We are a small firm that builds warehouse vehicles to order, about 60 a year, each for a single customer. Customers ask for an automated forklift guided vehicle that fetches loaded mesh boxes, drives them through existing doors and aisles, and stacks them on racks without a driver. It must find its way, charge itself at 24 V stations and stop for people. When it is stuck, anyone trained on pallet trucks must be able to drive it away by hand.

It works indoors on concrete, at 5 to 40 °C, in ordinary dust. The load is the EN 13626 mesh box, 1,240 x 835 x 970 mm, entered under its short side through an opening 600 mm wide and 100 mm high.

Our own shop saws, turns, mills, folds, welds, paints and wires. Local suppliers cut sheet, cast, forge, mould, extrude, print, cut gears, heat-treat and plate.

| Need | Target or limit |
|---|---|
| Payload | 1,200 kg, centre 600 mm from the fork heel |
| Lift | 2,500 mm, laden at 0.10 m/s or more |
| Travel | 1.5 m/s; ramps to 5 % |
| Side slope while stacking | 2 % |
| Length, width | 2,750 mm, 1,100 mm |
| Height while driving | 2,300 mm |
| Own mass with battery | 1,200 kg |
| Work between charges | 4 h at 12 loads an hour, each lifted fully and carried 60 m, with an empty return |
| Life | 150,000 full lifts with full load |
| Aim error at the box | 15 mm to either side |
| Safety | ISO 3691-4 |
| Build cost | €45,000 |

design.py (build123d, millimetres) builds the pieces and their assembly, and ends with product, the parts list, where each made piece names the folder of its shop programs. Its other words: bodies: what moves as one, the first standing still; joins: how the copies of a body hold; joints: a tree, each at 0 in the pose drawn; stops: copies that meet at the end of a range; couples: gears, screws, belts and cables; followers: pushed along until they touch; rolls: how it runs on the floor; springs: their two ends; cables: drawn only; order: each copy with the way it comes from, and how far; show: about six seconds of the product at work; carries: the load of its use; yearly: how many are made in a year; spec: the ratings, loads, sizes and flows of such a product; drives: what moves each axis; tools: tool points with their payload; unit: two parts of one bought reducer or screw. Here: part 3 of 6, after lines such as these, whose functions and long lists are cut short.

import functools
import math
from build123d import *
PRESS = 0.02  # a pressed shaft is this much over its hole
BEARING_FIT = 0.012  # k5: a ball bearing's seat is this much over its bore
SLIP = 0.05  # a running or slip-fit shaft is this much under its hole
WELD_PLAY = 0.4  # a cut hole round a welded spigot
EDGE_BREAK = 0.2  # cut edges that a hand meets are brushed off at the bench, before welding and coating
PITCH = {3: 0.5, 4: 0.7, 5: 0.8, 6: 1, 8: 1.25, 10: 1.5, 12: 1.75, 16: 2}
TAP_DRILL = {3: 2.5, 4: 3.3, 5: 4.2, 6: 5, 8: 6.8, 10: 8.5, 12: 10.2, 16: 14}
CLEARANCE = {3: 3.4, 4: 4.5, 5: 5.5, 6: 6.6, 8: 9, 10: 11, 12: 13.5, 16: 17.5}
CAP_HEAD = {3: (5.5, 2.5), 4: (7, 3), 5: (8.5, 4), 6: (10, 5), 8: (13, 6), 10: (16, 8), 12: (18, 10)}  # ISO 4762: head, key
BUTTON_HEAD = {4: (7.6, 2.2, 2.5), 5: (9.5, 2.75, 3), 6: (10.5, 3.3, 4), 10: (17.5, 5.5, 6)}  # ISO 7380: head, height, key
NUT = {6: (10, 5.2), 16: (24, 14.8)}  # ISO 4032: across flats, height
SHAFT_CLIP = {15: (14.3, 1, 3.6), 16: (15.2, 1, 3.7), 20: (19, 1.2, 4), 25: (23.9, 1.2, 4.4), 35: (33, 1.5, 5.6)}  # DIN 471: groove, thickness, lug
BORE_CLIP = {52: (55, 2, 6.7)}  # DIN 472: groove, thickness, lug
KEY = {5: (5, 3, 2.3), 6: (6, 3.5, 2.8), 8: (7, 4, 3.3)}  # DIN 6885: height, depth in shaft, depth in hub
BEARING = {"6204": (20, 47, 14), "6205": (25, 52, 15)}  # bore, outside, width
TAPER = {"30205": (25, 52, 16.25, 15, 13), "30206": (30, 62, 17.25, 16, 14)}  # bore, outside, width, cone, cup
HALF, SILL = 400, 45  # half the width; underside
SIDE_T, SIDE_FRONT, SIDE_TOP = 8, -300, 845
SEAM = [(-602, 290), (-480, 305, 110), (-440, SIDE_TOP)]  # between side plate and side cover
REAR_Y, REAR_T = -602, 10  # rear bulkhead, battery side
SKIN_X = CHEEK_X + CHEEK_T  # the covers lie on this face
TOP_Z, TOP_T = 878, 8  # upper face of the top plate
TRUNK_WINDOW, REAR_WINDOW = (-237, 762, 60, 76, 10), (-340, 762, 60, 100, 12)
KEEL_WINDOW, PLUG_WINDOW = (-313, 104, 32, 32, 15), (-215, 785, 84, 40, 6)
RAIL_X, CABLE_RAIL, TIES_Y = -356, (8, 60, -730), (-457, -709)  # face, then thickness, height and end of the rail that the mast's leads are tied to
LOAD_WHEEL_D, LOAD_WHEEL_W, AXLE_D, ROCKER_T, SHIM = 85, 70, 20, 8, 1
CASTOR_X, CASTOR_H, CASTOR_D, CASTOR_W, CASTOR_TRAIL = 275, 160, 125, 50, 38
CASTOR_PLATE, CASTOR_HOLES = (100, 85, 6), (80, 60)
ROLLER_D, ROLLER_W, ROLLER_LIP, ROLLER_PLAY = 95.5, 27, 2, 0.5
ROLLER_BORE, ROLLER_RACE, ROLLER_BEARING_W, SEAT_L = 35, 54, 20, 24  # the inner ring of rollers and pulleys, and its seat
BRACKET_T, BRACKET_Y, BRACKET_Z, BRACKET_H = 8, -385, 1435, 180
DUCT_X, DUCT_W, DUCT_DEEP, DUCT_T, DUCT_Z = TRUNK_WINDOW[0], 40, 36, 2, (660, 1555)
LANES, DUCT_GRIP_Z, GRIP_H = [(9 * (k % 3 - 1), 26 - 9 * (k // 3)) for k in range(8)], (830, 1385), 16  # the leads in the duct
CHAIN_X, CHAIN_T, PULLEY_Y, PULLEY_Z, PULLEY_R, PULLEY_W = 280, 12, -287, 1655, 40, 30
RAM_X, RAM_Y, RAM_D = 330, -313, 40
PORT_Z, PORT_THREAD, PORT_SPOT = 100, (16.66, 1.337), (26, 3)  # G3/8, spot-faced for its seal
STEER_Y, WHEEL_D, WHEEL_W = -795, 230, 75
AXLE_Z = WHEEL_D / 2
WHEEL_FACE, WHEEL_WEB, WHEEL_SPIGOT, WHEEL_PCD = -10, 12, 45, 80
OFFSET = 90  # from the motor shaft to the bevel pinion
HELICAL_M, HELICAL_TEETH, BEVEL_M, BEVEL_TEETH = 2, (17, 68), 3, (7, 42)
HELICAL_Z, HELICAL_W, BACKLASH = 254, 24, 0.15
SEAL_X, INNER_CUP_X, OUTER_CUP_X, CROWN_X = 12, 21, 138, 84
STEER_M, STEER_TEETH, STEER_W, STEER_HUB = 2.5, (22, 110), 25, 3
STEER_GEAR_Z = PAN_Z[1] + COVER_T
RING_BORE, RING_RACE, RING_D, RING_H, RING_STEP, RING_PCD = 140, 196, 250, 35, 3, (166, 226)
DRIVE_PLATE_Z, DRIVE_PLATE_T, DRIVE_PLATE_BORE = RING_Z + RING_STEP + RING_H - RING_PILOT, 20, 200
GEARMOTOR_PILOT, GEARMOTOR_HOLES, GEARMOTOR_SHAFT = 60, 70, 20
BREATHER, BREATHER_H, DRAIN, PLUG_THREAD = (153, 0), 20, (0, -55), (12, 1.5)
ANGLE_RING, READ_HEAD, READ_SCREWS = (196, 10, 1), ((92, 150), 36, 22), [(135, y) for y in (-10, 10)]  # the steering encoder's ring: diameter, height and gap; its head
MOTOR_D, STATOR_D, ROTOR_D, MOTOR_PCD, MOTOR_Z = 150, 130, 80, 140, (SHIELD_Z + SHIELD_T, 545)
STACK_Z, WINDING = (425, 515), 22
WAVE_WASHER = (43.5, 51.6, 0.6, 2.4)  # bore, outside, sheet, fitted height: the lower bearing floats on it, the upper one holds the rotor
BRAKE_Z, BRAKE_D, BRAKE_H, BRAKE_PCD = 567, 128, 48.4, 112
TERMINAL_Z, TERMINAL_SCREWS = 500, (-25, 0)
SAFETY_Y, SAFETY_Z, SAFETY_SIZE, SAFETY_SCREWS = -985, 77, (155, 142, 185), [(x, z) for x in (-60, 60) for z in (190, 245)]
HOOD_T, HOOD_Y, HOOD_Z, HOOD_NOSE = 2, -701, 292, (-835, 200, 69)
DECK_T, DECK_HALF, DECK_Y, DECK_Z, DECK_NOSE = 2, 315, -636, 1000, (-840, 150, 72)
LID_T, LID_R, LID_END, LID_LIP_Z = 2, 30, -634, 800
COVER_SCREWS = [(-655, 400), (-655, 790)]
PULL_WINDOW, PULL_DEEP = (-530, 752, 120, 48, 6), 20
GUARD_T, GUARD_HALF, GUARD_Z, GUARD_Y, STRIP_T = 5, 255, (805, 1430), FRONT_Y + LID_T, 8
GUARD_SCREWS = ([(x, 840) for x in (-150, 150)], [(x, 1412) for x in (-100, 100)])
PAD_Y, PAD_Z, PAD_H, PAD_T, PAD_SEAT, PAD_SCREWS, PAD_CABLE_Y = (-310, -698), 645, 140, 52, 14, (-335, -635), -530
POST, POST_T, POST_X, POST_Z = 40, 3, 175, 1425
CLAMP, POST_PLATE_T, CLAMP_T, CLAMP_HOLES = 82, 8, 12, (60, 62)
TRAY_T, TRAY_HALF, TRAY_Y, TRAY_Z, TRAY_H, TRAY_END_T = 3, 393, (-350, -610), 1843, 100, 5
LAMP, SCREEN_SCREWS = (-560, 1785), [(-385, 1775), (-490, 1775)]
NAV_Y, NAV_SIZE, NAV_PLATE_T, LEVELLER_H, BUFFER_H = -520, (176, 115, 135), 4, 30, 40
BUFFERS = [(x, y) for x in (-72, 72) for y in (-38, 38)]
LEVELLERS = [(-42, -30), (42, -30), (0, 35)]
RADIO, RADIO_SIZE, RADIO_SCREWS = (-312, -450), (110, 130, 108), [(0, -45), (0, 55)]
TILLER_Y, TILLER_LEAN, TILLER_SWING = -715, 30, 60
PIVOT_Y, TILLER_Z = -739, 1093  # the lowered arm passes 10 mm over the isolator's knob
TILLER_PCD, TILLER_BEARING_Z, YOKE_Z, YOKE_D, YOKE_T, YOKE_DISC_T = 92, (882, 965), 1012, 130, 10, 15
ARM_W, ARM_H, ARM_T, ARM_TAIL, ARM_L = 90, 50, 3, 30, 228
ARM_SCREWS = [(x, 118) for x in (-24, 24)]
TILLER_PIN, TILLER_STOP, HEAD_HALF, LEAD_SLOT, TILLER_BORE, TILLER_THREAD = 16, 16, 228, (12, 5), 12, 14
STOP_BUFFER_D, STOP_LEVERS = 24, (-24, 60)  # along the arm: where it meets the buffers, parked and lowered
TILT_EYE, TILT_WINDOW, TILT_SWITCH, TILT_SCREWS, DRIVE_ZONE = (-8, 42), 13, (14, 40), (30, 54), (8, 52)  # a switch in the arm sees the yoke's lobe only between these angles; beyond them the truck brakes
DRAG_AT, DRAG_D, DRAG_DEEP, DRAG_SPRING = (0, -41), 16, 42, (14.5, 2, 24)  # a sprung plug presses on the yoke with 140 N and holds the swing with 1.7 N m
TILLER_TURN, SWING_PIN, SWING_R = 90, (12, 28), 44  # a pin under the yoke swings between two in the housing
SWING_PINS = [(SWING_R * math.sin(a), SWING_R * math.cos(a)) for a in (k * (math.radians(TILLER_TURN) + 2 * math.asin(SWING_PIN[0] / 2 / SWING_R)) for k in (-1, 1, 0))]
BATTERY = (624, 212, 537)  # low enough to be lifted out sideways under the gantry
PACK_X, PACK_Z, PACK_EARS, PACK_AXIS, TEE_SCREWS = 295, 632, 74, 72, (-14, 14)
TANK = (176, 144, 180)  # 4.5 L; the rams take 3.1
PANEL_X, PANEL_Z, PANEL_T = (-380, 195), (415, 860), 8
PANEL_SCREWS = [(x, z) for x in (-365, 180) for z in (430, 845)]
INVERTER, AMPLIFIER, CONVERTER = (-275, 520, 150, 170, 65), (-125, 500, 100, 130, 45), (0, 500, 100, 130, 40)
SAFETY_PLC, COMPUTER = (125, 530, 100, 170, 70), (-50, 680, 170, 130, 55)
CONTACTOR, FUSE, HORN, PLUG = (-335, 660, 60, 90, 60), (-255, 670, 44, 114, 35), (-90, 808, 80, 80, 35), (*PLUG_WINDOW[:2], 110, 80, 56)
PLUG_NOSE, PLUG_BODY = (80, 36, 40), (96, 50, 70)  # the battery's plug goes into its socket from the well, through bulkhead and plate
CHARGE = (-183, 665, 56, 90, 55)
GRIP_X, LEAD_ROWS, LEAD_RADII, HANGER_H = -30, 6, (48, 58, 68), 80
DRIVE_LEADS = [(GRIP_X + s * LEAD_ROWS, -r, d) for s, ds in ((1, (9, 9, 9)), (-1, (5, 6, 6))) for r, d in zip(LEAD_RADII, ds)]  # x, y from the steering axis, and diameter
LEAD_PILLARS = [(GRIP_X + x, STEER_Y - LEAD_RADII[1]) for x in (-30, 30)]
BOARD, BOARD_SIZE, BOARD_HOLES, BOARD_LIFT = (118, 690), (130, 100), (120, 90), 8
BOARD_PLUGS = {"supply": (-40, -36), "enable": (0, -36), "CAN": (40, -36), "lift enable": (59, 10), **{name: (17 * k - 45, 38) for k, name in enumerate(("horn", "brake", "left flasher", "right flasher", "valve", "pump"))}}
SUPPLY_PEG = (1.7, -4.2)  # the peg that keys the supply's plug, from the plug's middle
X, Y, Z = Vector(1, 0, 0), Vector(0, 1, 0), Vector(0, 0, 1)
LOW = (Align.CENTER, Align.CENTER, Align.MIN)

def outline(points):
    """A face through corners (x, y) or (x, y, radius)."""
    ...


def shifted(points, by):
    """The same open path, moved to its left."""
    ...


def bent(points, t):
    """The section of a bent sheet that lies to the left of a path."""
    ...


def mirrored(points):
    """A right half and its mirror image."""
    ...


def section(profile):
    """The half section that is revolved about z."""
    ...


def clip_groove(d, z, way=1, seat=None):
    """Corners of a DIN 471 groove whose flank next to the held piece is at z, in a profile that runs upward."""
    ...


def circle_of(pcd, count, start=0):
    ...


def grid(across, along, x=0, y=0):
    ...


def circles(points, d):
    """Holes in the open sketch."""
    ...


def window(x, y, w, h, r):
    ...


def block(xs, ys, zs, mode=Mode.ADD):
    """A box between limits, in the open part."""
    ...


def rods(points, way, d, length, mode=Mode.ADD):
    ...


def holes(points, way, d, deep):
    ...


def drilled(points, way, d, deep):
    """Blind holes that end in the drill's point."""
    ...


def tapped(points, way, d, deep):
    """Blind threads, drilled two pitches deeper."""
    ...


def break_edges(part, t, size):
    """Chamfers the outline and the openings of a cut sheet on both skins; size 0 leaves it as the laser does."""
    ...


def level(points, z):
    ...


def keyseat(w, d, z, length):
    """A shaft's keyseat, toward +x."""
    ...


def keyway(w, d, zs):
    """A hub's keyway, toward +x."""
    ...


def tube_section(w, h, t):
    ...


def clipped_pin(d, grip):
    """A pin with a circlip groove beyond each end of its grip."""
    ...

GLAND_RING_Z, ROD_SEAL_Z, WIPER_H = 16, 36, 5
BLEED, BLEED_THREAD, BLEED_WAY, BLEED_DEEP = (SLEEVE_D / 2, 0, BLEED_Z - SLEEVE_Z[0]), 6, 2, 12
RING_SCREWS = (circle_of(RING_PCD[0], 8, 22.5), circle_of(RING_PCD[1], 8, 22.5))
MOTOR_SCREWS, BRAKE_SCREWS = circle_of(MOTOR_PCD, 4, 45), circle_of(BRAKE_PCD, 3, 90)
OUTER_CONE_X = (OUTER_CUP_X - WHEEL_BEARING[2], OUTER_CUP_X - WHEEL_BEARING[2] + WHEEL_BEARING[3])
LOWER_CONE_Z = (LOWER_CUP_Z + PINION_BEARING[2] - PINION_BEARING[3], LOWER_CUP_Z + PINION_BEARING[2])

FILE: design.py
def make_side_cover(edge=EDGE_BREAK):
    seam = shifted(SEAM, 1.5)
    with BuildPart() as part:
        with BuildSketch():
            add(outline([(REAR_Y, HOOD_Z), *seam[1:2], (seam[2][0], SIDE_TOP), (LID_END - 2, SIDE_TOP), (LID_END - 2, TOP_Z), (HOOD_Y + 1, TOP_Z), (HOOD_Y + 1, HOOD_Z)]))
            circles(COVER_SCREWS, CLEARANCE[6])
            circles([(PAD_SCREWS[1], PAD_Z)], CLEARANCE[8])
            window(*PULL_WINDOW)
        extrude(amount=HALF - SKIN_X)
        break_edges(part, HALF - SKIN_X, edge)
    return part.part


def make_charging_side_cover(edge=EDGE_BREAK):
    with BuildPart() as part:
        add(make_side_cover(edge))
        holes([(PAD_CABLE_Y, PAD_Z, 0)], Z, 40, HALF - SKIN_X)
    return part.part


def make_mast_guard():
    with BuildPart() as part:
        with BuildSketch():
            add(outline(mirrored([(GUARD_HALF, GUARD_Z[0], 10), (GUARD_HALF, GUARD_Z[1], 10)])))
            circles(GUARD_SCREWS[0] + GUARD_SCREWS[1], CLEARANCE[6])
        extrude(amount=GUARD_T)
    return part.part


# ================================================================ gantry
POST_Y = BRACKET_Y - POST / 2
TRAY_IN = TRAY_HALF - TRAY_END_T
LAMP_SCREWS = [(LAMP[0], LAMP[1] + z) for z in (-22, 22)]
TRAY_CABLES = [(160, NAV_Y), (RADIO[0] + 118, RADIO[1] - 20)]


def make_gantry_post():
    with BuildPart() as part:
        extrude(tube_section(POST, POST, POST_T), TRAY_Z - TRAY_T - POST_Z)
    return part.part


def make_gantry_beam():
    with BuildPart() as part:
        extrude(tube_section(POST, POST, POST_T), TRAY_IN, both=True)
    return part.part


def make_post_plate():
    with BuildPart() as part:
        with BuildSketch():
            RectangleRounded(CLAMP, CLAMP, 6)
            circles(grid(*CLAMP_HOLES), 8)
        extrude(amount=POST_PLATE_T)
    return part.part


def make_clamp_plate():
    with BuildPart() as part:
        with BuildSketch():
            RectangleRounded(CLAMP, CLAMP, 6)
            circles(grid(*CLAMP_HOLES), CLEARANCE[8])
        extrude(amount=CLAMP_T)
    return part.part


def make_gantry_tray(edge=EDGE_BREAK):
    low, r = TRAY_Z - TRAY_H, 2 * TRAY_T
    with BuildPart() as part:
        with BuildSketch(Plane.YZ):
            add(bent([(TRAY_Y[0], low), (TRAY_Y[0], TRAY_Z, r), (TRAY_Y[1], TRAY_Z, r), (TRAY_Y[1], low)], TRAY_T))
        extrude(amount=TRAY_HALF, both=True)
        with BuildSketch(Plane.XZ.offset(-TRAY_Y[0] - 1)):  # both flanges are cut back to an arch
            add(outline(mirrored([(TRAY_HALF - 25, low), (235, low + 42, 30)])))
        extrude(amount=TRAY_Y[0] - TRAY_Y[1] + 2, mode=Mode.SUBTRACT)
        block((-150, 150), (TRAY_Y[0], TRAY_Y[0] - 12), (low, TRAY_Z), Mode.SUBTRACT)
        holes(level([(x, NAV_Y + y) for x, y in LEVELLERS] + [(RADIO[0] + x, RADIO[1] + y) for x, y in RADIO_SCREWS], TRAY_Z), -Z, CLEARANCE[6], TRAY_T)
        holes(level(TRAY_CABLES, TRAY_Z), -Z, 22, TRAY_T)
        break_edges(part, TRAY_T, edge)
    return part.part


def make_tray_end():
    front, back, top = TRAY_Y[0] - TRAY_T, TRAY_Y[1] + TRAY_T, TRAY_Z - TRAY_T
    with BuildPart() as part:
        with BuildSketch():
            add(outline([(front, TRAY_Z - TRAY_H), (front, top, TRAY_T + 1), (back, top, TRAY_T + 1), (back, TRAY_Z - TRAY_H)]))
            circles(LAMP_SCREWS, CLEARANCE[5])
            circles([LAMP], 12)
            circles(SCREEN_SCREWS, 5)
        extrude(amount=TRAY_END_T)
    return part.part


def make_side_screen():
    with BuildPart() as part:
        with BuildSketch():
            add(outline([(-300, 1795, 8), (-510, 1795, 8), (-510, 1580, 8), (-410, 1580, 8), (-385, 1620), (-300, 1620, 8)]))
            circles(SCREEN_SCREWS, CLEARANCE[5])
            for y in (-365, -425):
                window(y, 1690, 12, 80, 5)
        extrude(amount=GUARD_T)
    return part.part


def scanner_bracket(half, leg):
    return bent(mirrored([(half, leg), (half, 0, 2 * NAV_PLATE_T)])[::-1], NAV_PLATE_T)


def make_levelling_plate():
    with BuildPart() as part:
        with BuildSketch(Plane.XZ):
            add(scanner_bracket(100, 22))
        extrude(amount=NAV_SIZE[1] / 2, both=True)
        holes(level(BUFFERS, 0), Z, CLEARANCE[6], NAV_PLATE_T)
        holes(level(LEVELLERS, 0), Z, CLEARANCE[6], NAV_PLATE_T)
    return part.part


def make_scanner_seat():
    with BuildPart() as part:
        with BuildSketch(Plane.XZ):
            add(scanner_bracket(100, 22))
        extrude(amount=NAV_SIZE[1] / 2, both=True)
        holes(level(BUFFERS, 0), Z, CLEARANCE[6], NAV_PLATE_T)
    return part.part


# ================================================================ tiller; z as on the vehicle
TILLER_SEAT = BEARING["6205"]
TILLER_UPPER = TILLER_BEARING_Z[1] + TILLER_SEAT[2]
TILLER_CUP = TILLER_SEAT[1] - BEARING_FIT
TILLER_HOUSING = [(TILLER_CUP, TOP_Z, 0.6), (110, TOP_Z, 0.5), (110, TILLER_UPPER, 1), (TILLER_CUP, TILLER_UPPER, 0.6), (TILLER_CUP, TILLER_BEARING_Z[1]), (46, TILLER_BEARING_Z[1]),
                  (46, TILLER_BEARING_Z[0] + TILLER_SEAT[2]), (TILLER_CUP, TILLER_BEARING_Z[0] + TILLER_SEAT[2])]
TILLER_SHAFT = [(TILLER_BORE, 846, 1), (20 - SLIP, 846, 1), (20 - SLIP, TILLER_BEARING_Z[0] - 5), (25 + BEARING_FIT, TILLER_BEARING_Z[0] - 5, 0.6), *clip_groove(25, TILLER_BEARING_Z[0], -1, 25 + BEARING_FIT), (25 + BEARING_FIT, TILLER_UPPER), (32, TILLER_UPPER), (32, YOKE_Z - YOKE_DISC_T),
                (28, YOKE_Z - YOKE_DISC_T), (28, YOKE_Z - 4, 1), (TILLER_BORE, YOKE_Z - 4, 1)]
YOKE_X = ARM_W / 2 + 0.5
polar = lambda r, angle: (r * math.sin(math.radians(angle)), -r * math.cos(math.radians(angle)))  # (y, z); 0 is straight down
under_arm = lambda along, tilt: tuple((Rot(TILLER_LEAN + tilt, 0, 0) * Pos(0, -(ARM_H + STOP_BUFFER_D) / 2, along)).position)[1:]
YOKE_PINS = [under_arm(STOP_LEVERS[0], 0), under_arm(STOP_LEVERS[1], TILLER_SWING), polar(50, 74.5)]  # two stops, and the spring's abutment
TILLER_PIVOT = clipped_pin(TILLER_PIN, 2 * (YOKE_X + YOKE_T))
TILT_X = ARM_T - ARM_W / 2
TILT_HOLES = [(TILT_X + 8, ARM_H / 2, z) for z in TILT_SCREWS]
YOKE_PIN = [(0, 0), (TILLER_STOP + 2 * PRESS, 0, 0.6), (TILLER_STOP + 2 * PRESS, 2 * (YOKE_X + YOKE_T), 0.6), (0, 2 * (YOKE_X + YOKE_T))]


def make_tiller_housing():
    with BuildPart() as part:
        revolve(section(TILLER_HOUSING), Axis.Z)
        tapped(level(circle_of(TILLER_PCD, 4, 45), TOP_Z), Z, 8, TILLER_THREAD)
        holes(level(SWING_PINS[:2], TILLER_UPPER), -Z, SWING_PIN[0], SWING_PIN[1] / 2)
        drilled(level(SWING_PINS[:2], TILLER_UPPER), -Z, SWING_PIN[0] - 0.3, SWING_PIN[1] / 2 + 2)
        holes([(*DRAG_AT, TILLER_UPPER)], -Z, DRAG_D, DRAG_DEEP)
    return part.part


DRAG_Z = TILLER_UPPER - DRAG_DEEP + DRAG_SPRING[2]
FRICTION_PLUG = [(0, DRAG_Z), (DRAG_D - 0.1, DRAG_Z, 0.5), (DRAG_D - 0.1, YOKE_Z - YOKE_DISC_T, 0.5), (0, YOKE_Z - YOKE_DISC_T)]


def make_friction_plug():
    with BuildPart() as part:
        revolve(section(FRICTION_PLUG), Axis.Z)
    return part.part


def make_tiller_shaft():
    with BuildPart() as part:
        revolve(section(TILLER_SHAFT), Axis.Z)
    return part.part


def make_yoke_disc():
    with BuildPart() as part:
        Cylinder(YOKE_D / 2, YOKE_DISC_T, align=LOW)
        Hole((28 + WELD_PLAY) / 2)
        holes(level(SWING_PINS[2:], 0), Z, SWING_PIN[0], YOKE_DISC_T)
    return part.part


def make_yoke_cheek():
    foot, eye = YOKE_Z - TILLER_Z, 180 + TILLER_LEAN + math.degrees(math.atan2(-TILT_EYE[0], TILT_EYE[1]))
    first, last = (eye + angle for angle in DRIVE_ZONE)
    lobe = [(*polar(32, first), 3), (*polar(52, first), 2), (*polar(56, (first + last) / 2), 45), (*polar(52, last), 2), (*polar(32, last), 3), (*polar(32, last + 20), 3)]
    with BuildPart() as part:
        with BuildSketch():
            add(outline([(-7, foot), (55, foot), (68, -14, 20), (52, 12, 14), (12, 22, 25), *lobe, (-50, -20, 5), (-77, -20, 14), (-77, -54, 14), (-25, -58, 20)]))
            circles([(0, 0)], TILLER_PIN)
            circles(YOKE_PINS, TILLER_STOP)
        extrude(amount=YOKE_T)
    return part.part


def make_tiller_arm():
    with BuildPart() as part:
        with BuildSketch(Plane.XY.offset(-ARM_TAIL)):
            add(tube_section(ARM_W, ARM_H, ARM_T))
        extrude(amount=ARM_TAIL + ARM_L)
        holes([(-ARM_W / 2, 0, 0)], X, TILLER_PIN, ARM_W)
        holes([(x, -ARM_H / 2, z) for x, z in ARM_SCREWS], Y, CLEARANCE[6], ARM_T)
        holes([(-ARM_W / 2, *TILT_EYE)], X, TILT_WINDOW, ARM_T)
        holes(TILT_HOLES, -Y, CLEARANCE[4], ARM_T)
        with BuildSketch(Plane.XZ.offset(ARM_H / 2 - ARM_T)):  # the head's lead comes out here as the arm goes down
            with Locations((0, -ARM_TAIL)):
                SlotCenterToCenter(2 * (ARM_TAIL + LEAD_SLOT[1]), LEAD_SLOT[0], rotation=90)
        extrude(amount=ARM_T, mode=Mode.SUBTRACT)
    return part.part


def make_tiller_pivot():
    with BuildPart() as part:
        revolve(section(TILLER_PIVOT), Axis.Z)
    return part.part


def make_yoke_pin():
    with BuildPart() as part:
        revolve(section(YOKE_PIN), Axis.Z)
    return part.part


# ================================================================ electrics
PANEL_UNITS = [INVERTER, AMPLIFIER, CONVERTER, SAFETY_PLC, COMPUTER, CONTACTOR, CHARGE, FUSE, HORN, PLUG]
UNIT_FOOT = 6


def unit_screws(unit):
    """Two screws through a unit's foot, from its middle."""
    _, _, w, h, _ = unit
    return [(s * (w / 2 - 8), s * (h / 2 - 7)) for s in (-1, 1)]


def make_electrical_plate():
    (x0, x1), (z0, z1) = PANEL_X, PANEL_Z
    with BuildPart() as part:
        with BuildSketch():
            add(outline([(x0, z0, 6), (x1, z0, 6), (x1, z1, 6), (x0, z1, 6)]))
            window(*REAR_WINDOW)
            window(*PLUG_WINDOW)
            circles(PANEL_SCREWS, CLEARANCE[8])
            circles([(u[0] + x, u[1] + z) for u in PANEL_UNITS for x, z in unit_screws(u)], 5)
            circles(grid(*BOARD_HOLES, *BOARD), 3)
        extrude(amount=PANEL_T)
    return part.part


def make_output_board():
    with BuildPart() as part:
        with BuildSketch():
            Rectangle(*BOARD_SIZE)
            circles(grid(*BOARD_HOLES), 3.2)
            circles([Vector(BOARD_PLUGS["supply"]) + SUPPLY_PEG], 1.8)
        extrude(amount=1.6)
    return part.part


# ================================================================ standard parts
def socket(d, across, z):
    with BuildSketch(Plane.XY.offset(z)) as key:
        RegularPolygon(across / 2, 6, major_radius=False)
    extrude(key.sketch, -d / 2, mode=Mode.SUBTRACT)


@functools.cache
def make_cap_screw(d, length):
    head, key = CAP_HEAD[d]
    with BuildPart() as part:
        revolve(section([(0, -length), (d, -length, 0.5), (d, 0), (head, 0), (head, d, d / 10), (0, d)]), Axis.Z)
        socket(d, key, d)
    return part.part


@functools.cache
def make_button_screw(d, length):
    head, high, key = BUTTON_HEAD[d]
    with BuildPart() as part:
        with BuildSketch(Plane.XZ):
            with BuildLine():
                Polyline((0.3 * head, high), (0, high), (0, -length), (d / 2 - 0.5, -length), (d / 2, 0.5 - length), (d / 2, 0), (head / 2, 0), (head / 2, 0.15 * high))
                RadiusArc((head / 2, 0.15 * high), (0.3 * head, high), -0.6 * head)
            make_face()
        revolve(axis=Axis.Z)
        socket(0.7 * d, key, high)
    return part.part


def hexagon(across, low, high):
    with BuildSketch(Plane.XY.offset(low)) as face:
        RegularPolygon(across / 2, 6, major_radius=False)
    extrude(face.sketch, high - low, dir=Z)


def make_levelling_screw():  # ISO 4017 M6 x 45, threaded up to its head
    with BuildPart() as part:
        hexagon(10, 0, 4)
        revolve(section([(0, -45), (6, -45, 0.6), (6, 0), (0, 0)]), Axis.Z)
    return part.part


def make_set_screw():  # ISO 4026 M8 x 10
    with BuildPart() as part:
        revolve(section([(0, -10), (8, -10, 0.6), (8, 0), (0, 0)]), Axis.Z)
        socket(8, 4, 0)
    return part.part


NUT_H = NUT[16][1]


def make_nut(d):
    with BuildPart() as part:
        hexagon(NUT[d][0], 0, NUT[d][1])
        Hole(d / 2)
    return part.part


@functools.cache
def make_ring(bore, outside, width):
    with BuildPart() as part:
        Cylinder(outside / 2, width, align=LOW)
        Hole(bore / 2)
    return part.part


def make_inner_ring(name):
    bore, outside, width = BEARING[name]
    return make_ring(bore, bore + 0.32 * (outside - bore), width)


def make_outer_ring(name):
    bore, outside, width = BEARING[name]
    return make_ring(bore + 0.32 * (outside - bore) + 0.06, outside, width)


TAPER_SLOPE = 0.25


@functools.cache
def make_cup(name):
    """A taper roller bearing's outer ring; its back is z = 0."""
    _, outside, _, _, cup = TAPER[name]
    with BuildPart() as part:
        revolve(section([(outside - 11, 0), (outside, 0, 0.6), (outside, cup), (outside - 11 + 2 * TAPER_SLOPE * cup, cup)]), Axis.Z)
    return part.part


@functools.cache
def make_cone(name):
    """The inner ring with its rollers."""
    bore, outside, width, cone, cup = TAPER[name]
    low, race = width - cone, lambda z: outside - 11.06 + 2 * TAPER_SLOPE * z
    with BuildPart() as part:
        revolve(section([(bore, low), (bore + 10, low), (bore + 10, low + 1), (race(low + 1), low + 1), (race(cup), cup), (bore + 15, cup + 1), (bore + 15, width), (bore, width, 0.6)]), Axis.Z)
    return part.part


@functools.cache
def make_shaft_clip(d):  # DIN 471
    groove, t, lug = SHAFT_CLIP[d]
    with BuildPart() as part:
        with BuildSketch():
            Circle(groove / 2 + 0.65 * lug)
            with Locations((0, -groove / 2 - lug / 2 + 0.5)):
                Rectangle(2.6 * lug, lug)
            Circle(groove / 2, mode=Mode.SUBTRACT)
            Rectangle(0.7 * lug, groove, align=(Align.CENTER, Align.MAX), mode=Mode.SUBTRACT)
        extrude(amount=t)
    return part.part


@functools.cache
def make_bore_clip(d):  # DIN 472
    groove, t, lug = BORE_CLIP[d]
    with BuildPart() as part:
        with BuildSketch():
            Circle(groove / 2)
            with Locations((0, -1)):
                Circle(groove / 2 - 0.65 * lug, mode=Mode.SUBTRACT)
            Rectangle(lug + 1, groove, align=(Align.CENTER, Align.MAX), mode=Mode.SUBTRACT)
        extrude(amount=t)
    return part.part


def make_wave_washer():
    bore, outside, t, high = WAVE_WASHER
    edge = lambda d: Edge.make_spline([(x, y, (high - t) / 2 * (1 + math.cos(3 * math.atan2(y, x)))) for x, y in circle_of(d, 36)], periodic=True)
    with BuildPart() as part:
        extrude(Face.make_surface_from_curves(edge(bore), edge(outside)), t, dir=Z)
    return part.part


def make_dowel(d, length):  # ISO 2338
    with BuildPart() as part:
        revolve(section([(0, 0), (d, 0, 0.6), (d, length, 0.6), (0, length)]), Axis.Z)
    return part.part


def make_key(w, length):  # DIN 6885 A; its floor is x = 0
    with BuildPart() as part:
        with BuildSketch(Plane.YZ):
            SlotOverall(length, w, rotation=90)
        extrude(amount=KEY[w][0])
    return part.part


def make_lip_seal(d, outside, width=7):
    """Open toward +z, the oil side."""
    with BuildPart() as part:
        revolve(section([(d + 3, 0), (outside, 0, 0.5), (outside, width), (outside - 4, width), (outside - 4, 2), (d + 5, 2), (d + 5, width - 0.5), (d + 3, width - 0.5), (d, 0.7 * width), (d + 2.5, 2)]), Axis.Z)
    return part.part


def make_o_ring(bore, cord):
    with BuildPart() as part:
        Torus((bore + cord) / 2, cord / 2)
    return part.part


def make_rod_seal():  # 40 x 50 x 7, open toward +z; the ram spreads its lip
    with BuildPart() as part:
        revolve(section([(RAM_D + 0.6, 0), (RAM_D + 9.4, 0), (RAM_D + 10, 5.7), (RAM_D + 9, 7), (RAM_D + 7, 7), (RAM_D + 5, 4), (RAM_D + 3, 7), (RAM_D + 1, 7), (RAM_D - 1.2, 5.7)]), Axis.Z)
    return part.part


def make_grommet():  # in a 22 mm hole through 3 mm sheet
    with BuildPart() as part:
        revolve(section([(16, -3 - TRAY_T), (21, -3 - TRAY_T), (24.6, -TRAY_T), (22, -TRAY_T), (22, 0), (28, 0), (28, 3, 1.5), (16, 3)]), Axis.Z)
    return part.part

def make_edge_grommet(way, t):
    """Lines a cut edge; its flange lies on z = 0 and its barb catches behind the plate."""
    *_, w, h, r = way
    with BuildPart() as part:
        for z, grow in ((-t - 3, -0.5), (-t, 1)):
            with BuildSketch(Plane.XY.offset(z)):
                RectangleRounded(w + 2 * grow, h + 2 * grow, r + grow)
        loft(ruled=True)
        for z, grow, amount, mode in ((0, 3, 2, Mode.ADD), (0, 0, -t, Mode.ADD), (2, -2, -t - 5, Mode.SUBTRACT)):
            with BuildSketch(Plane.XY.offset(z)):
                RectangleRounded(w + 2 * grow, h + 2 * grow, r + grow)
            extrude(amount=amount, mode=mode)
    return part.part


def make_cover_pull():
    """A thin cup whose flange lies on z = 0; a barb on each long wall catches behind the cover."""
    (*_, w, h, r), t = PULL_WINDOW, HALF - SKIN_X
    with BuildPart() as part:
        for z, grow, amount, mode in ((0, 4, 2, Mode.ADD), (0, -0.1, -PULL_DEEP, Mode.ADD), (2, -1.6, -PULL_DEEP - 0.5, Mode.SUBTRACT)):
            with BuildSketch(Plane.XY.offset(z)):
                RectangleRounded(w + 2 * grow, h + 2 * grow, r + grow)
            extrude(amount=amount, mode=mode)
        with BuildSketch(Plane.YZ) as barbs:
            for s in (-1, 1):
                add(outline([(s * (h / 2 - 0.5), -t), (s * (h / 2 + 0.5), -t), (s * (h / 2 - 0.5), -t - 6)][::s]))
        extrude(barbs.sketch, 15, both=True)
    return part.part


def make_cable_tie():
    """Round the rail and the leads that lie on its face, x = 0."""
    t, h, _ = CABLE_RAIL
    with BuildPart() as part:
        block((-t - 1.3, 7.5), (-2.4, 2.4), (-h / 2 - 1.3, h / 2 + 1.3))
        block((-t, 6.2), (-2.4, 2.4), (-h / 2, h / 2), Mode.SUBTRACT)
        block((0, 7.5), (-4, 4), (h / 2 + 1, h / 2 + 7))
    return part.part


def make_duct_grip():
    w = DUCT_W / 2 - DUCT_T
    with BuildPart() as part:
        with BuildSketch():
            add(outline(mirrored([(w + 0.5, 1), (w + 0.5, DUCT_DEEP - DUCT_T, 4)])))
            circles(LANES, 6)
        extrude(amount=GRIP_H)
    return part.part


def make_lead_grip():
    """Takes the weight of the drive's leads; origin on the steering axis."""
    with BuildPart() as part:
        with BuildSketch():
            with Locations((GRIP_X, -LEAD_RADII[1])):
                RectangleRounded(80, 40, 8)
            circles([(x, y - STEER_Y) for x, y in LEAD_PILLARS], CLEARANCE[6])
            for x, y, d in DRIVE_LEADS:
                circles([(x, y)], d)
        extrude(amount=-GRIP_H)
    return part.part


def make_wiper():  # steel-cased, 40 x 50 x 5/8
    with BuildPart() as part:
        revolve(section([(RAM_D + 2, 0), (RAM_D + 10, 0), (RAM_D + 10, WIPER_H), (RAM_D + 5, WIPER_H), (RAM_D + 2, 8), (RAM_D, 8), (RAM_D, 7)]), Axis.Z)
    return part.part


def make_standoff(length, stud):  # M6, male above, female below
    with BuildPart() as part:
        hexagon(13, 0, length)
        rods([(0, 0, length)], Z, 6, stud)
        holes([(0, 0, 0)], Z, 6, 14)
    return part.part


def make_board_spacer():  # M3, male below, female above
    with BuildPart() as part:
        hexagon(5.5, 0, BOARD_LIFT)
        rods([(0, 0, 0)], -Z, 3, 6)
        holes([(0, 0, BOARD_LIFT)], -Z, 3, 6)
    return part.part


def make_buffer():
    with BuildPart() as part:
        Cylinder(12.5, BUFFER_H, align=LOW)
        rods([(0, 0, BUFFER_H)], Z, 6, NAV_PLATE_T + 8)
        holes([(0, 0, 0)], Z, 6, 9)
    return part.part


def make_barrel_sensor(d, length, head):
    """A threaded sensor; its collar bears on z = 0 and its barrel points to -z."""
    with BuildPart() as part:
        revolve(section([(0, -length), (d, -length, 0.5), (d, 0), (d + 6, 0), (d + 6, head, 1), (0, head)]), Axis.Z)
    return part.part


def make_port_fitting():  # G3/8 with a hose-burst valve
    with BuildPart() as part:
        hexagon(22, 0, 10)
        rods([(0, 0, -11)], Z, PORT_THREAD[0], 36)
        Hole(4)
    return part.part


def make_screw_plug(head):
    with BuildPart() as part:
        hexagon(17, 0, head)
        rods([(0, 0, 0)], -Z, PLUG_THREAD[0], 12)
    return part.part


def make_bleed_nipple():
    """Its point seats in the bleed way."""
    seat = BLEED_THREAD + 2 * PITCH[5] + 0.3 * (TAP_DRILL[5] - BLEED_WAY)
    with BuildPart() as part:
        revolve(section([(0, -seat - 0.5), (BLEED_WAY - 1, -seat - 0.5), (BLEED_WAY + 2, 1 - seat), (BLEED_WAY + 2, 0.5 - BLEED_THREAD), (5, 0.5 - BLEED_THREAD), (5, 12, 1), (0, 12)]), Axis.Z)
        hexagon(7, 2, 7)
    return part.part


ANCHOR_L, ANCHOR_HEAD = 62, 36


def make_chain_anchor():
    """For a BL444 leaf chain, 44 kN against the 6.5 that it carries; z = 0 under its head."""
    with BuildPart() as part:
        Box(20, 20, ANCHOR_HEAD, align=LOW)
        for x in (-4.5, 4.5):
            block((x - 2.2, x + 2.2), (-10, 10), (18, ANCHOR_HEAD), Mode.SUBTRACT)
        rods([(-12, 0, ANCHOR_HEAD - 8)], X, 5, 24)
        rods([(0, 0, 0)], -Z, 16, ANCHOR_L)
    return part.part


# ================================================================ bought units: wheels
def make_load_wheel_hub():
    seat, w = BEARING["6204"][1] - BEARING_FIT, BEARING["6204"][2]
    with BuildPart() as part:
        revolve(section([(seat, 0), (60, 0), (60, LOAD_WHEEL_W), (seat, LOAD_WHEEL_W), (seat, LOAD_WHEEL_W - w), (41, LOAD_WHEEL_W - w), (41, w), (seat, w)]), Axis.Z)
    return part.part


def roller_bore(low, high):
    """The inside of a sealed roller's outer ring, from high to low."""
    race, recess = ROLLER_RACE + 0.06, ROLLER_RACE + 6
    return [(recess, high), (recess, ROLLER_BEARING_W), (race, ROLLER_BEARING_W), (race, 0), (recess, 0), (recess, low)]


def make_mast_roller():
    low, high = -ROLLER_LIP, ROLLER_W - ROLLER_LIP
    with BuildPart() as part:
        revolve(section([(ROLLER_D, low, 1.5), (ROLLER_D, high, 1.5), *roller_bore(low, high)]), Axis.Z)
    return part.part


def make_chain_pulley():
    low, high = ((ROLLER_BEARING_W + s * PULLEY_W) / 2 for s in (-1, 1))
    rim, tread = 2 * PULLEY_R + 10, 2 * PULLEY_R - CHAIN_T
    with BuildPart() as part:
        revolve(section([(rim, low, 0.6), (rim, low + 3), (tread, low + 3), (tread, high - 3), (rim, high - 3), (rim, high, 0.6), *roller_bore(low, high)]), Axis.Z)
    return part.part


def make_tyre(bore, d, width):
    with BuildPart() as part:
        Cylinder(d / 2, width, align=LOW)
        fillet(part.edges().filter_by(GeomType.CIRCLE), 4)
        Hole(bore / 2)
    return part.part


RIM_D = 186


def make_drive_rim():
    w = WHEEL_W / 2
    with BuildPart() as part:
        revolve(section([(WHEEL_SPIGOT, WHEEL_FACE - WHEEL_WEB), (RIM_D - 20, WHEEL_FACE - WHEEL_WEB), (RIM_D - 16, -w), (RIM_D, -w), (RIM_D, w), (RIM_D - 14, w), (RIM_D - 22, WHEEL_FACE), (WHEEL_SPIGOT, WHEEL_FACE, 1)]), Axis.Z)
        holes(level(circle_of(WHEEL_PCD, 5), WHEEL_FACE), -Z, CLEARANCE[10], WHEEL_WEB)
    return part.part


CASTOR_DROP = CASTOR_H - CASTOR_D / 2


def make_castor_plate():
    with BuildPart() as part:
        with BuildSketch():
            RectangleRounded(*CASTOR_PLATE[:2], 8)
            circles(grid(*CASTOR_HOLES), CLEARANCE[8])
        extrude(amount=-CASTOR_PLATE[2])
        rods([(0, 0, 0)], -Z, 64, 16)
        rods([(0, 0, 0)], -Z, 16, 27)
        rods([(0, 0, -26.1)], -Z, 30, 3)  # king pin and its head
    return part.part


def make_castor_fork():
    w = CASTOR_W / 2 + 1.1
    with BuildPart() as part:
        with BuildSketch(Plane.YZ):
            add(outline([(-30, -20), (-30, -34, 6), (CASTOR_TRAIL - 14, -CASTOR_DROP - 16, 14), (CASTOR_TRAIL + 18, -CASTOR_DROP - 16, 14), (32, -20)]))
        extrude(amount=w + 5, both=True)
        block((-w, w), (-100, 100), (-26, -CASTOR_H), Mode.SUBTRACT)
        rods([(0, 0, -16.05)], -Z, 62, 5)
        holes([(0, 0, 0)], -Z, 16.1, 27)
        rods([(-w - 5, CASTOR_TRAIL, -CASTOR_DROP)], X, 15, 2 * w + 10)
        rods([(-w, -14, -38)], X, 26, 2 * w)  # the spring's housing
    return part.part


def make_castor_wheel():
    with BuildPart() as part:
        Cylinder(CASTOR_D / 2, CASTOR_W)
        fillet(part.edges().filter_by(GeomType.CIRCLE), 5)
        Cylinder(16, CASTOR_W + 2)
        Hole(7.55)
    return part.part


# ================================================================ bought units: drive
CROWN_R, BEVEL_R = (BEVEL_M * n / 2 for n in BEVEL_TEETH[::-1])
BEVEL_KEY = (HELICAL_Z + HELICAL_W / 2, 20)


def make_crown_wheel():
    """Drawn on its pitch cone."""
    at = lambda r: OFFSET + r * BEVEL_R / CROWN_R + 0.2
    with BuildPart() as part:
        revolve(section([(30, CROWN_X, 0.6), (48, CROWN_X, 1), (48, 104), (78, 104), (82, at(41)), (2 * CROWN_R, at(CROWN_R)), (2 * CROWN_R, 112), (100, 117), (46, 117), (44, OUTER_CONE_X[0]), (30, OUTER_CONE_X[0], 0.6)]), Axis.Z)
        keyway(8, 30, (CROWN_X, OUTER_CONE_X[0]))
    return part.part


def make_bevel_pinion():
    top = HELICAL_Z + HELICAL_W
    with BuildPart() as part:
        revolve(section([(0, AXLE_Z + 41), (2 * 41 * BEVEL_R / CROWN_R, AXLE_Z + 41), (2 * BEVEL_R, AXLE_Z + CROWN_R), (2 * BEVEL_R, AXLE_Z + CROWN_R + 3), (32, AXLE_Z + CROWN_R + 6), (32, LOWER_CONE_Z[0]), (25, LOWER_CONE_Z[0]),
                         *clip_groove(25, top), (25, top + 5, 1), (0, top + 5)]), Axis.Z)
        keyseat(8, 25, *BEVEL_KEY)
    return part.part


def make_stator():
    with BuildPart() as part:
        revolve(section([(ROTOR_D, STACK_Z[0]), (STATOR_D, STACK_Z[0], 0.5), (STATOR_D, STACK_Z[1], 0.5), (ROTOR_D, STACK_Z[1])]), Axis.Z)
    return part.part


def make_winding():
    with BuildPart() as part:
        Cylinder(STATOR_D / 2 - 6, WINDING, align=LOW)
        Hole(ROTOR_D / 2 + 2)
        fillet(part.edges().group_by(Axis.Z)[-1], 7)
    return part.part


def make_rotor():
    low, high = STACK_Z
    with BuildPart() as part:
        revolve(section([(30, low, 0.5), (50, low), (52, low - 10), (ROTOR_D - 4, low - 10), (ROTOR_D - 0.8, low), (ROTOR_D - 0.8, high), (ROTOR_D - 4, high + 10), (52, high + 10), (50, high), (30, high)]), Axis.Z)
    return part.part


BRAKE_DISC, BRAKE_PLATE, ENCODER_SCREWS = 9, 7, [(-36, 0), (36, 0)]


def make_brake_body():
    low = BRAKE_DISC + BRAKE_PLATE + 0.2
    with BuildPart() as part:
        revolve(section([(35, low), (BRAKE_D, low), (BRAKE_D, BRAKE_H, 1.2), (35, BRAKE_H)]), Axis.Z)
        rods(level(BRAKE_SCREWS, 0), Z, 10, low)
        holes(level(BRAKE_SCREWS, 0), Z, 6.4, BRAKE_H)
        holes(level(ENCODER_SCREWS, BRAKE_H), -Z, 4, 10)
    return part.part


def make_brake_plate():
    with BuildPart() as part:
        with BuildSketch(Plane.XY.offset(BRAKE_DISC + 0.02)):
            Circle(BRAKE_D / 2 - 0.5)
            circles([(0, 0)], 35)
            circles(BRAKE_SCREWS, 10.1)
        extrude(amount=BRAKE_PLATE)
    return part.part


def make_brake_disc():
    with BuildPart() as part:
        revolve(section([(20, 0), (100, 0), (100, BRAKE_DISC), (34, BRAKE_DISC), (34, 20), (20, 20)]), Axis.Z)
        keyway(6, 20, (0, 20))
    return part.part


ENCODER_H, ENCODER_GLANDS = 22, (-10, 10)


def make_encoder_housing():
    with BuildPart() as part:
        with BuildSketch():
            SlotOverall(84, 20)
            circles(ENCODER_SCREWS, CLEARANCE[4])
        extrude(amount=3)
        Cylinder(29, ENCODER_H, align=LOW)
        holes([(0, 0, 0)], Z, 43, ENCODER_H - 3)
        rods([(x, -24, ENCODER_H / 2) for x in ENCODER_GLANDS], -Y, 12, 12)
    return part.part


TERMINAL_OUT = (0, -MOTOR_D / 2 - 20, TERMINAL_Z + 48)


def make_terminal_box():
    y = -MOTOR_D / 2
    with BuildPart() as part:
        block((-22, 22), (y + 8, y - 36), (TERMINAL_Z - 36, TERMINAL_Z + 40))
        fillet(part.edges().filter_by(Axis.Y), 5)
        rods([TERMINAL_OUT], -Z, 24, 9)
        rods([(-25, TERMINAL_OUT[1], TERMINAL_Z + 20)], X, 12, 50)  # signal sockets
        holes([(0, 0, 0)], Z, MOTOR_D, BRAKE_Z)
        for dz in TERMINAL_SCREWS:
            holes([(0, 0, TERMINAL_Z + dz)], -Y, CLEARANCE[5], MOTOR_D)
            holes([(0, y - 8, TERMINAL_Z + dz)], -Y, 11, 30)
    return part.part


def make_read_head():
    xs, w, h = READ_HEAD
    with BuildPart() as part:
        block(xs, (-w / 2, w / 2), (0, h))
        fillet(part.edges().filter_by(Axis.Z), 3)
        holes(level(READ_SCREWS, 0), Z, CLEARANCE[5], h)
    return part.part


def make_slewing_inner():
    with BuildPart() as part:
        revolve(section([(RING_BORE, 0, 1), (RING_RACE - 1, 0), (RING_RACE - 1, 13), (RING_RACE + 10, 19), (RING_RACE - 1, 25), (RING_RACE - 1, RING_H), (RING_BORE, RING_H)]), Axis.Z)
        holes(level(RING_SCREWS[0], 0), Z, CLEARANCE[8], RING_H)
    return part.part


def make_slewing_outer():
    top = RING_STEP + RING_H
    with BuildPart() as part:
        revolve(section([(RING_RACE, RING_STEP), (RING_D, RING_STEP, 1), (RING_D, top, 1), (RING_RACE, top), (RING_RACE, 24.5), (RING_RACE + 10.15, 19), (RING_RACE, 13.5)]), Axis.Z)
        holes(level(RING_SCREWS[1], RING_STEP), Z, 10, RING_H)
    return part.part


GEARMOTOR_Z, GEARMOTOR_FLANGE, GEARMOTOR_TOP, PINION_Z = DRIVE_PLATE_Z + DRIVE_PLATE_T, 12, 255, STEER_GEAR_Z + STEER_HUB
STEER_KEY = (PINION_Z + STEER_W / 2, 20)


def make_gearmotor_case():
    with BuildPart() as part:
        with BuildSketch():
            RectangleRounded(90, 90, 10)
            circles(grid(GEARMOTOR_HOLES, GEARMOTOR_HOLES), CLEARANCE[8])
        extrude(amount=GEARMOTOR_FLANGE)
        revolve(section([(0, -6), (GEARMOTOR_PILOT - 0.1, -6, 1), (GEARMOTOR_PILOT - 0.1, 1), (80, 1), (80, 95, 1), (74, 95), (74, 102), (80, 102, 1), (80, 220, 2), (60, 220), (60, GEARMOTOR_TOP - 8, 3), (18, GEARMOTOR_TOP - 8),
                         (18, GEARMOTOR_TOP), (0, GEARMOTOR_TOP)]), Axis.Z)
        holes([(0, 0, -6)], Z, 25.05, 46)
    return part.part


def make_gearmotor_output():
    with BuildPart() as part:
        revolve(section([(0, PINION_Z - 5), (GEARMOTOR_SHAFT, PINION_Z - 5, 1), *clip_groove(GEARMOTOR_SHAFT, PINION_Z, -1), (GEARMOTOR_SHAFT, PINION_Z + STEER_W), (25, PINION_Z + STEER_W), (25, GEARMOTOR_Z + 39.9), (0, GEARMOTOR_Z + 39.9)]), Axis.Z)
        keyseat(6, GEARMOTOR_SHAFT, *STEER_KEY)
    return part.part


# ================================================================ bought units: hydraulics; z = 0 at the middle of the valve block, y = 0 on the bulkhead
def make_hydraulic_unit():
    with BuildPart() as part:
        with Locations((0, -PACK_AXIS - 4, -35)):  # tank
            Box(*TANK, align=(Align.CENTER, Align.CENTER, Align.MAX))
        fillet(part.edges().filter_by(Axis.Z) + part.edges().group_by(Axis.Z)[0], 15)
        rods([(74, -PACK_AXIS - 42, -35)], Z, 24, 24)  # filler and breather
        block((-60, 60), (0, -2 * PACK_AXIS + 8), (-35, 35))  # valve block with the gear pump
        block((-PACK_EARS - 12, PACK_EARS + 12), (0, -15), (-20, 20))
        holes([(s * PACK_EARS, 0, 0) for s in (-1, 1)], -Y, CLEARANCE[10], 15)
        rods([(-25, 8 - 2 * PACK_AXIS, 0)], -Y, 36, 55)  # proportional lowering valve
        rods([(35, 8 - 2 * PACK_AXIS, 0)], -Y, 22, 22)  # pressure port, G3/8
        rods([(-60, -100, -22)], -X, 22, 25)  # relief valve
        rods([(9, 8 - 2 * PACK_AXIS, 21)], -Y, 18, 35)  # pressure sensor
        rods([(-60, -118, 23)], -X, 20, 24)  # hand lowering valve
        with Locations((0, -PACK_AXIS, 0)):  # motor
            add(revolve(section([(0, 35), (114, 35), (114, 50), (124, 52), (124, 200), (116, 202), (116, 228, 8), (0, 228)]), Axis.Z, mode=Mode.PRIVATE))
        block((-105, -55), (-PACK_AXIS - 25, -PACK_AXIS + 25), (120, 190))  # its contactor
        rods([(-80, -PACK_AXIS - 25, z) for z in (135, 175)], -Y, 14, 12)
    return part.part


TEE_DEEP = 34


def make_tee_block():
    with BuildPart() as part:
        Box(48, 56, TEE_DEEP, align=LOW)
        holes([(x, 0, 0) for x in TEE_SCREWS], Z, CLEARANCE[6], TEE_DEEP)
        rods([(-38, -16, 22)], X, 20, 76)
        rods([(0, 0, 22)], Y, 20, 42)
    return part.part


# ================================================================ bought units: battery and electrics
CELL, POLE_Y, CELL_TOP = (47, 198), 51, BATTERY[2] - 40  # EN 60254-2, series L
CELLS = [((k - 5.5) * 51, 0) for k in range(12)]
POLES = [(x, POLE_Y, CELL_TOP + 22) for x, _ in (CELLS[0], CELLS[-1])]


def make_battery_tray():
    w, d, h = BATTERY
    with BuildPart() as part:
        Box(w, d, h, align=LOW)
        fillet(part.edges().filter_by(Axis.Z), 4)
        block((5 - w / 2, w / 2 - 5), (3 - d / 2, d / 2 - 3), (5, h), Mode.SUBTRACT)
        holes([(-w / 2, y, h - 22) for y in (-60, 60)], X, 26, w)  # lifting eyes
    return part.part


def make_battery_cells():
    with BuildPart() as part:
        block((-307, 307), (-103, 103), (5, CELL_TOP - 8))
        with Locations(*level(CELLS, CELL_TOP - 8)):
            Box(*CELL, 8, align=LOW)
            Cylinder(15, 26, align=LOW)
        rods(POLES, -Z, 20, 23)
        for k, ((a, _), (b, _)) in enumerate(zip(CELLS, CELLS[1:])):  # links
            y = -POLE_Y * (-1) ** k
            block((a - 9, b + 9), (y - 9, y + 9), (CELL_TOP, CELL_TOP + 14))
    return part.part


POLE_FUSE_H = 24


def make_battery_fuse():
    with BuildPart() as part:
        Box(30, 34, POLE_FUSE_H, align=LOW)
        fillet(part.edges().filter_by(Axis.Z), 4)
    return part.part


SOCKET_H = 10


def unit_sockets(unit, count):
    """Sockets or studs on a unit's face, from its middle."""
    _, _, w, h, _ = unit
    across = min(count, max(int(w // 22), 1))
    rows = -(-count // across)
    return [((k % across - (across - 1) / 2) * (w - 6) / across, ((rows - 1) / 2 - k // across) * min(34, (h - 34) / rows)) for k in range(count)]


def make_unit(unit, count):
    _, _, w, h, deep = unit
    with BuildPart() as part:
        with BuildSketch():
            RectangleRounded(w, h, 4)
            circles(unit_screws(unit), CLEARANCE[5])
        extrude(amount=UNIT_FOOT)
        with BuildSketch():
            if unit == HORN:
                Circle(w / 2 - 4)
            else:
                RectangleRounded(w - 2, h - 28, 5)
        extrude(amount=deep)
        chamfer(part.edges().group_by(Axis.Z)[-1], 2)
        rods(level(unit_sockets(unit, count), deep), Z, 16, SOCKET_H)
    return part.part


def make_battery_socket():
    with BuildPart() as part:
        add(make_unit(PLUG, SOCKETS[PLUG]))
        Box(*PLUG_NOSE, align=LOW, mode=Mode.SUBTRACT)
    return part.part


PLUG_BACK = PANEL_T + REAR_T + 2


def make_battery_plug():
    """z = 0 on the socket's back."""
    (w, h, deep), (wide, high, long) = PLUG_NOSE, PLUG_BODY
    with BuildPart() as part:
        block((-wide / 2, wide / 2), (-high / 2, high / 2), (-PLUG_BACK, -PLUG_BACK - long))
        fillet(part.edges().filter_by(Axis.Z), 6)
        block((-w / 2, w / 2), (-h / 2 - PRESS, h / 2 + PRESS), (-PLUG_BACK, deep))  # the grip of its contacts
        block((-wide / 2 + 6, wide / 2 - 6), (high / 2, high / 2 + 40), (-PLUG_BACK - long + 4, -PLUG_BACK - long + 18))  # handle
        block((-wide / 2 + 14, wide / 2 - 14), (high / 2, high / 2 + 28), (-PLUG_BACK, -PLUG_BACK - long), Mode.SUBTRACT)
    return part.part


def make_panel_device(thread, bezel, high, below):
    """The body of a device in a panel hole; z = 0 on the panel."""
    with BuildPart() as part:
        revolve(section([(0, -below), (thread, -below, 1), (thread, 0), (bezel, 0), (bezel, high, 1.5), (0, high)]), Axis.Z)
    return part.part


def make_panel_nut(thread):
    with BuildPart() as part:
        hexagon(thread + 6, 0, 4)
        Hole(thread / 2)
    return part.part


KNOB_STEM = (10, 15)
ISOLATOR_CASE, ISOLATOR_STUD, ISOLATOR_POLES = (56, 60), (8, 18), (16, -16)  # diameter and length of its case and of its two M8 studs, and their y
ISOLATOR_END = -DECK_T - ISOLATOR_CASE[1] - ISOLATOR_STUD[1]


def make_isolator():
    """Its neck comes up through the deck into the bezel; z = 0 on the deck."""
    d, floor = ISOLATOR_CASE[0], ISOLATOR_END + ISOLATOR_STUD[1]
    with BuildPart() as part:
        revolve(section([(0, floor), (d, floor, 2), (d, -DECK_T, 2), (22, -DECK_T), (22, 6, 0.6), (0, 6)]), Axis.Z)
        rods([(0, y, ISOLATOR_END) for y in ISOLATOR_POLES], Z, *ISOLATOR_STUD)
        holes([(0, 0, 6)], -Z, *KNOB_STEM)
    return part.part


def make_isolator_bezel():
    with BuildPart() as part:
        revolve(section([(22, 0), (32, 0), (32, 6, 1.5), (22, 6)]), Axis.Z)
    return part.part


def make_isolator_knob():
    with BuildPart() as part:
        revolve(section([(0, -KNOB_STEM[1]), (KNOB_STEM[0] + 2 * PRESS, -KNOB_STEM[1]), (KNOB_STEM[0] + 2 * PRESS, 0), (20, 0), (26, 30), (48, 34, 2), (50, 48, 4), (0, 50)]), Axis.Z)
    return part.part


def make_stop_box():
    with BuildPart() as part:
        Box(68, 76, 50, align=LOW)
        fillet(part.edges().filter_by(Axis.X), 4)
        for s in (-1, 1):
            holes([(s * 31, 0, 4)], X * s, 62, 3)
        holes(level(grid(48, 52), 0), Z, CLEARANCE[5], 50)
        holes(level(grid(48, 52), 12), Z, 9.5, 50)
    return part.part


def make_stop_base():
    with BuildPart() as part:
        rods([(-34, 0, 4)], X, 62, 3)
        block((-40, 40), (-40, 40), (0, 60), Mode.INTERSECT)
    return part.part


def make_stop_button():
    with BuildPart() as part:
        revolve(section([(0, 50), (30, 50), (30, 62), (32, 64), (40, 102, 3), (0, 105)]), Axis.Z)
    return part.part


def make_lamp_base():
    with BuildPart() as part:
        with BuildSketch():
            RectangleRounded(74, 82, 8)
        extrude(amount=10)
        holes([(0, z - LAMP[1], 0) for _, z in LAMP_SCREWS], Z, 5, 9)
    return part.part


def make_lamp_lens():
    with BuildPart() as part:
        for z, w, h in ((10, 72, 80), (50, 64, 74)):
            with BuildSketch(Plane.XY.offset(z)):
                RectangleRounded(w, h, 10)
        loft(ruled=True)
        fillet(part.edges().group_by(Axis.Z)[-1], 6)
    return part.part


NAV_BASE, NAV_HEAD = 36, (48, 34)
NAV_PLUG = (NAV_SIZE[0] / 2 + 55, 0, 12)


def make_navigation_base():
    with BuildPart() as part:
        with BuildSketch():
            RectangleRounded(*NAV_SIZE[:2], 6)
        extrude(amount=NAV_BASE)
        holes(level(BUFFERS, 0), Z, 6, 12)
        rods([NAV_PLUG], -X, 16, 60)
    return part.part


def make_navigation_case():
    with BuildPart() as part:
        with BuildSketch(Plane.XY.offset(NAV_BASE)):
            RectangleRounded(*NAV_SIZE[:2], 6)
        extrude(amount=NAV_SIZE[2] - NAV_BASE)
        fillet(part.edges().group_by(Axis.Z)[-1], 3)
        holes([(0, 0, NAV_SIZE[2])], -Z, 30.1, 30)
    return part.part


def make_navigation_head():
    d, h = NAV_HEAD
    with BuildPart() as part:
        revolve(section([(0, -29.9), (30, -29.9), (30, 0.3), (d, 0.3), (d, h, 2), (0, h)]), Axis.Z)
        holes([(0, -d / 2, h / 2)], Y, 20, 3)  # the beam leaves here
    return part.part


RADIO_PLUG = (RADIO_SIZE[0] / 2 + 40, -20, 55)


def make_radio():
    w, d, h = RADIO_SIZE
    with BuildPart() as part:
        block((4 - w / 2, w / 2), (-d / 2, d / 2), (0, h))
        fillet(part.edges().filter_by(Axis.X), 5)
        holes(level(RADIO_SCREWS, 0), Z, 6, 12)
        block((w / 2, w / 2 + 24), (-48, 8), (28, 78))
        rods([RADIO_PLUG], -X, 16, 20)
    return part.part


def make_radio_face():
    w, d, h = RADIO_SIZE
    with BuildPart() as part:
        block((-w / 2, 4 - w / 2), (-d / 2, d / 2), (0, h))
    return part.part


def make_aerial():
    with BuildPart() as part:
        rods([(0, 0, 0)], -X, 13, 14)
        with Locations((-14, 0, 0)):
            Sphere(7.5)
            with Locations(Rot(0, -50, 0)):
                Cone(6, 4.5, 122, align=LOW)
    return part.part


SAFETY_PLUG = (40, -117, SAFETY_SIZE[2] + 11)


def make_safety_scanner():
    """Upside down; y = 0 on its back."""
    w, deep, h = SAFETY_SIZE
    with BuildPart() as part:
        with BuildSketch(Plane.XY.offset(100)):
            add(outline(mirrored([(w / 2, 0), (w / 2, -deep, 45)])))
        extrude(amount=h - 100)
        block((-w / 2, w / 2), (0, -26), (0, 100))
        holes([(x, 0, z - SAFETY_Z) for x, z in SAFETY_SCREWS], -Y, 6, 10)
    return part.part


def make_safety_optics():
    with BuildPart() as part:
        with Locations((0, -84, 0)):
            add(revolve(section([(0, 4), (112, 4, 3), (112, 22), (92, 100), (0, 100)]), Axis.Z, mode=Mode.PRIVATE))
    return part.part


def make_safety_plug():
    with BuildPart() as part:
        block((-30, 30), (-136, -98), (SAFETY_SIZE[2], SAFETY_SIZE[2] + 48))
        fillet(part.edges().filter_by(Axis.Y), 8)
        rods([SAFETY_PLUG], -X, 14, 12)
    return part.part


def make_light_sensor():
    """z = 0 on its mounting face; it looks along +x."""
    with BuildPart() as part:
        block((-22, 22), (-30, 30), (0, 18))
        fillet(part.edges().filter_by(Axis.Z), 3)
        rods([(22, 0, 9)], X, 14, 2)
        holes([(0, 0, 0)], Z, 5, 12)
    return part.part
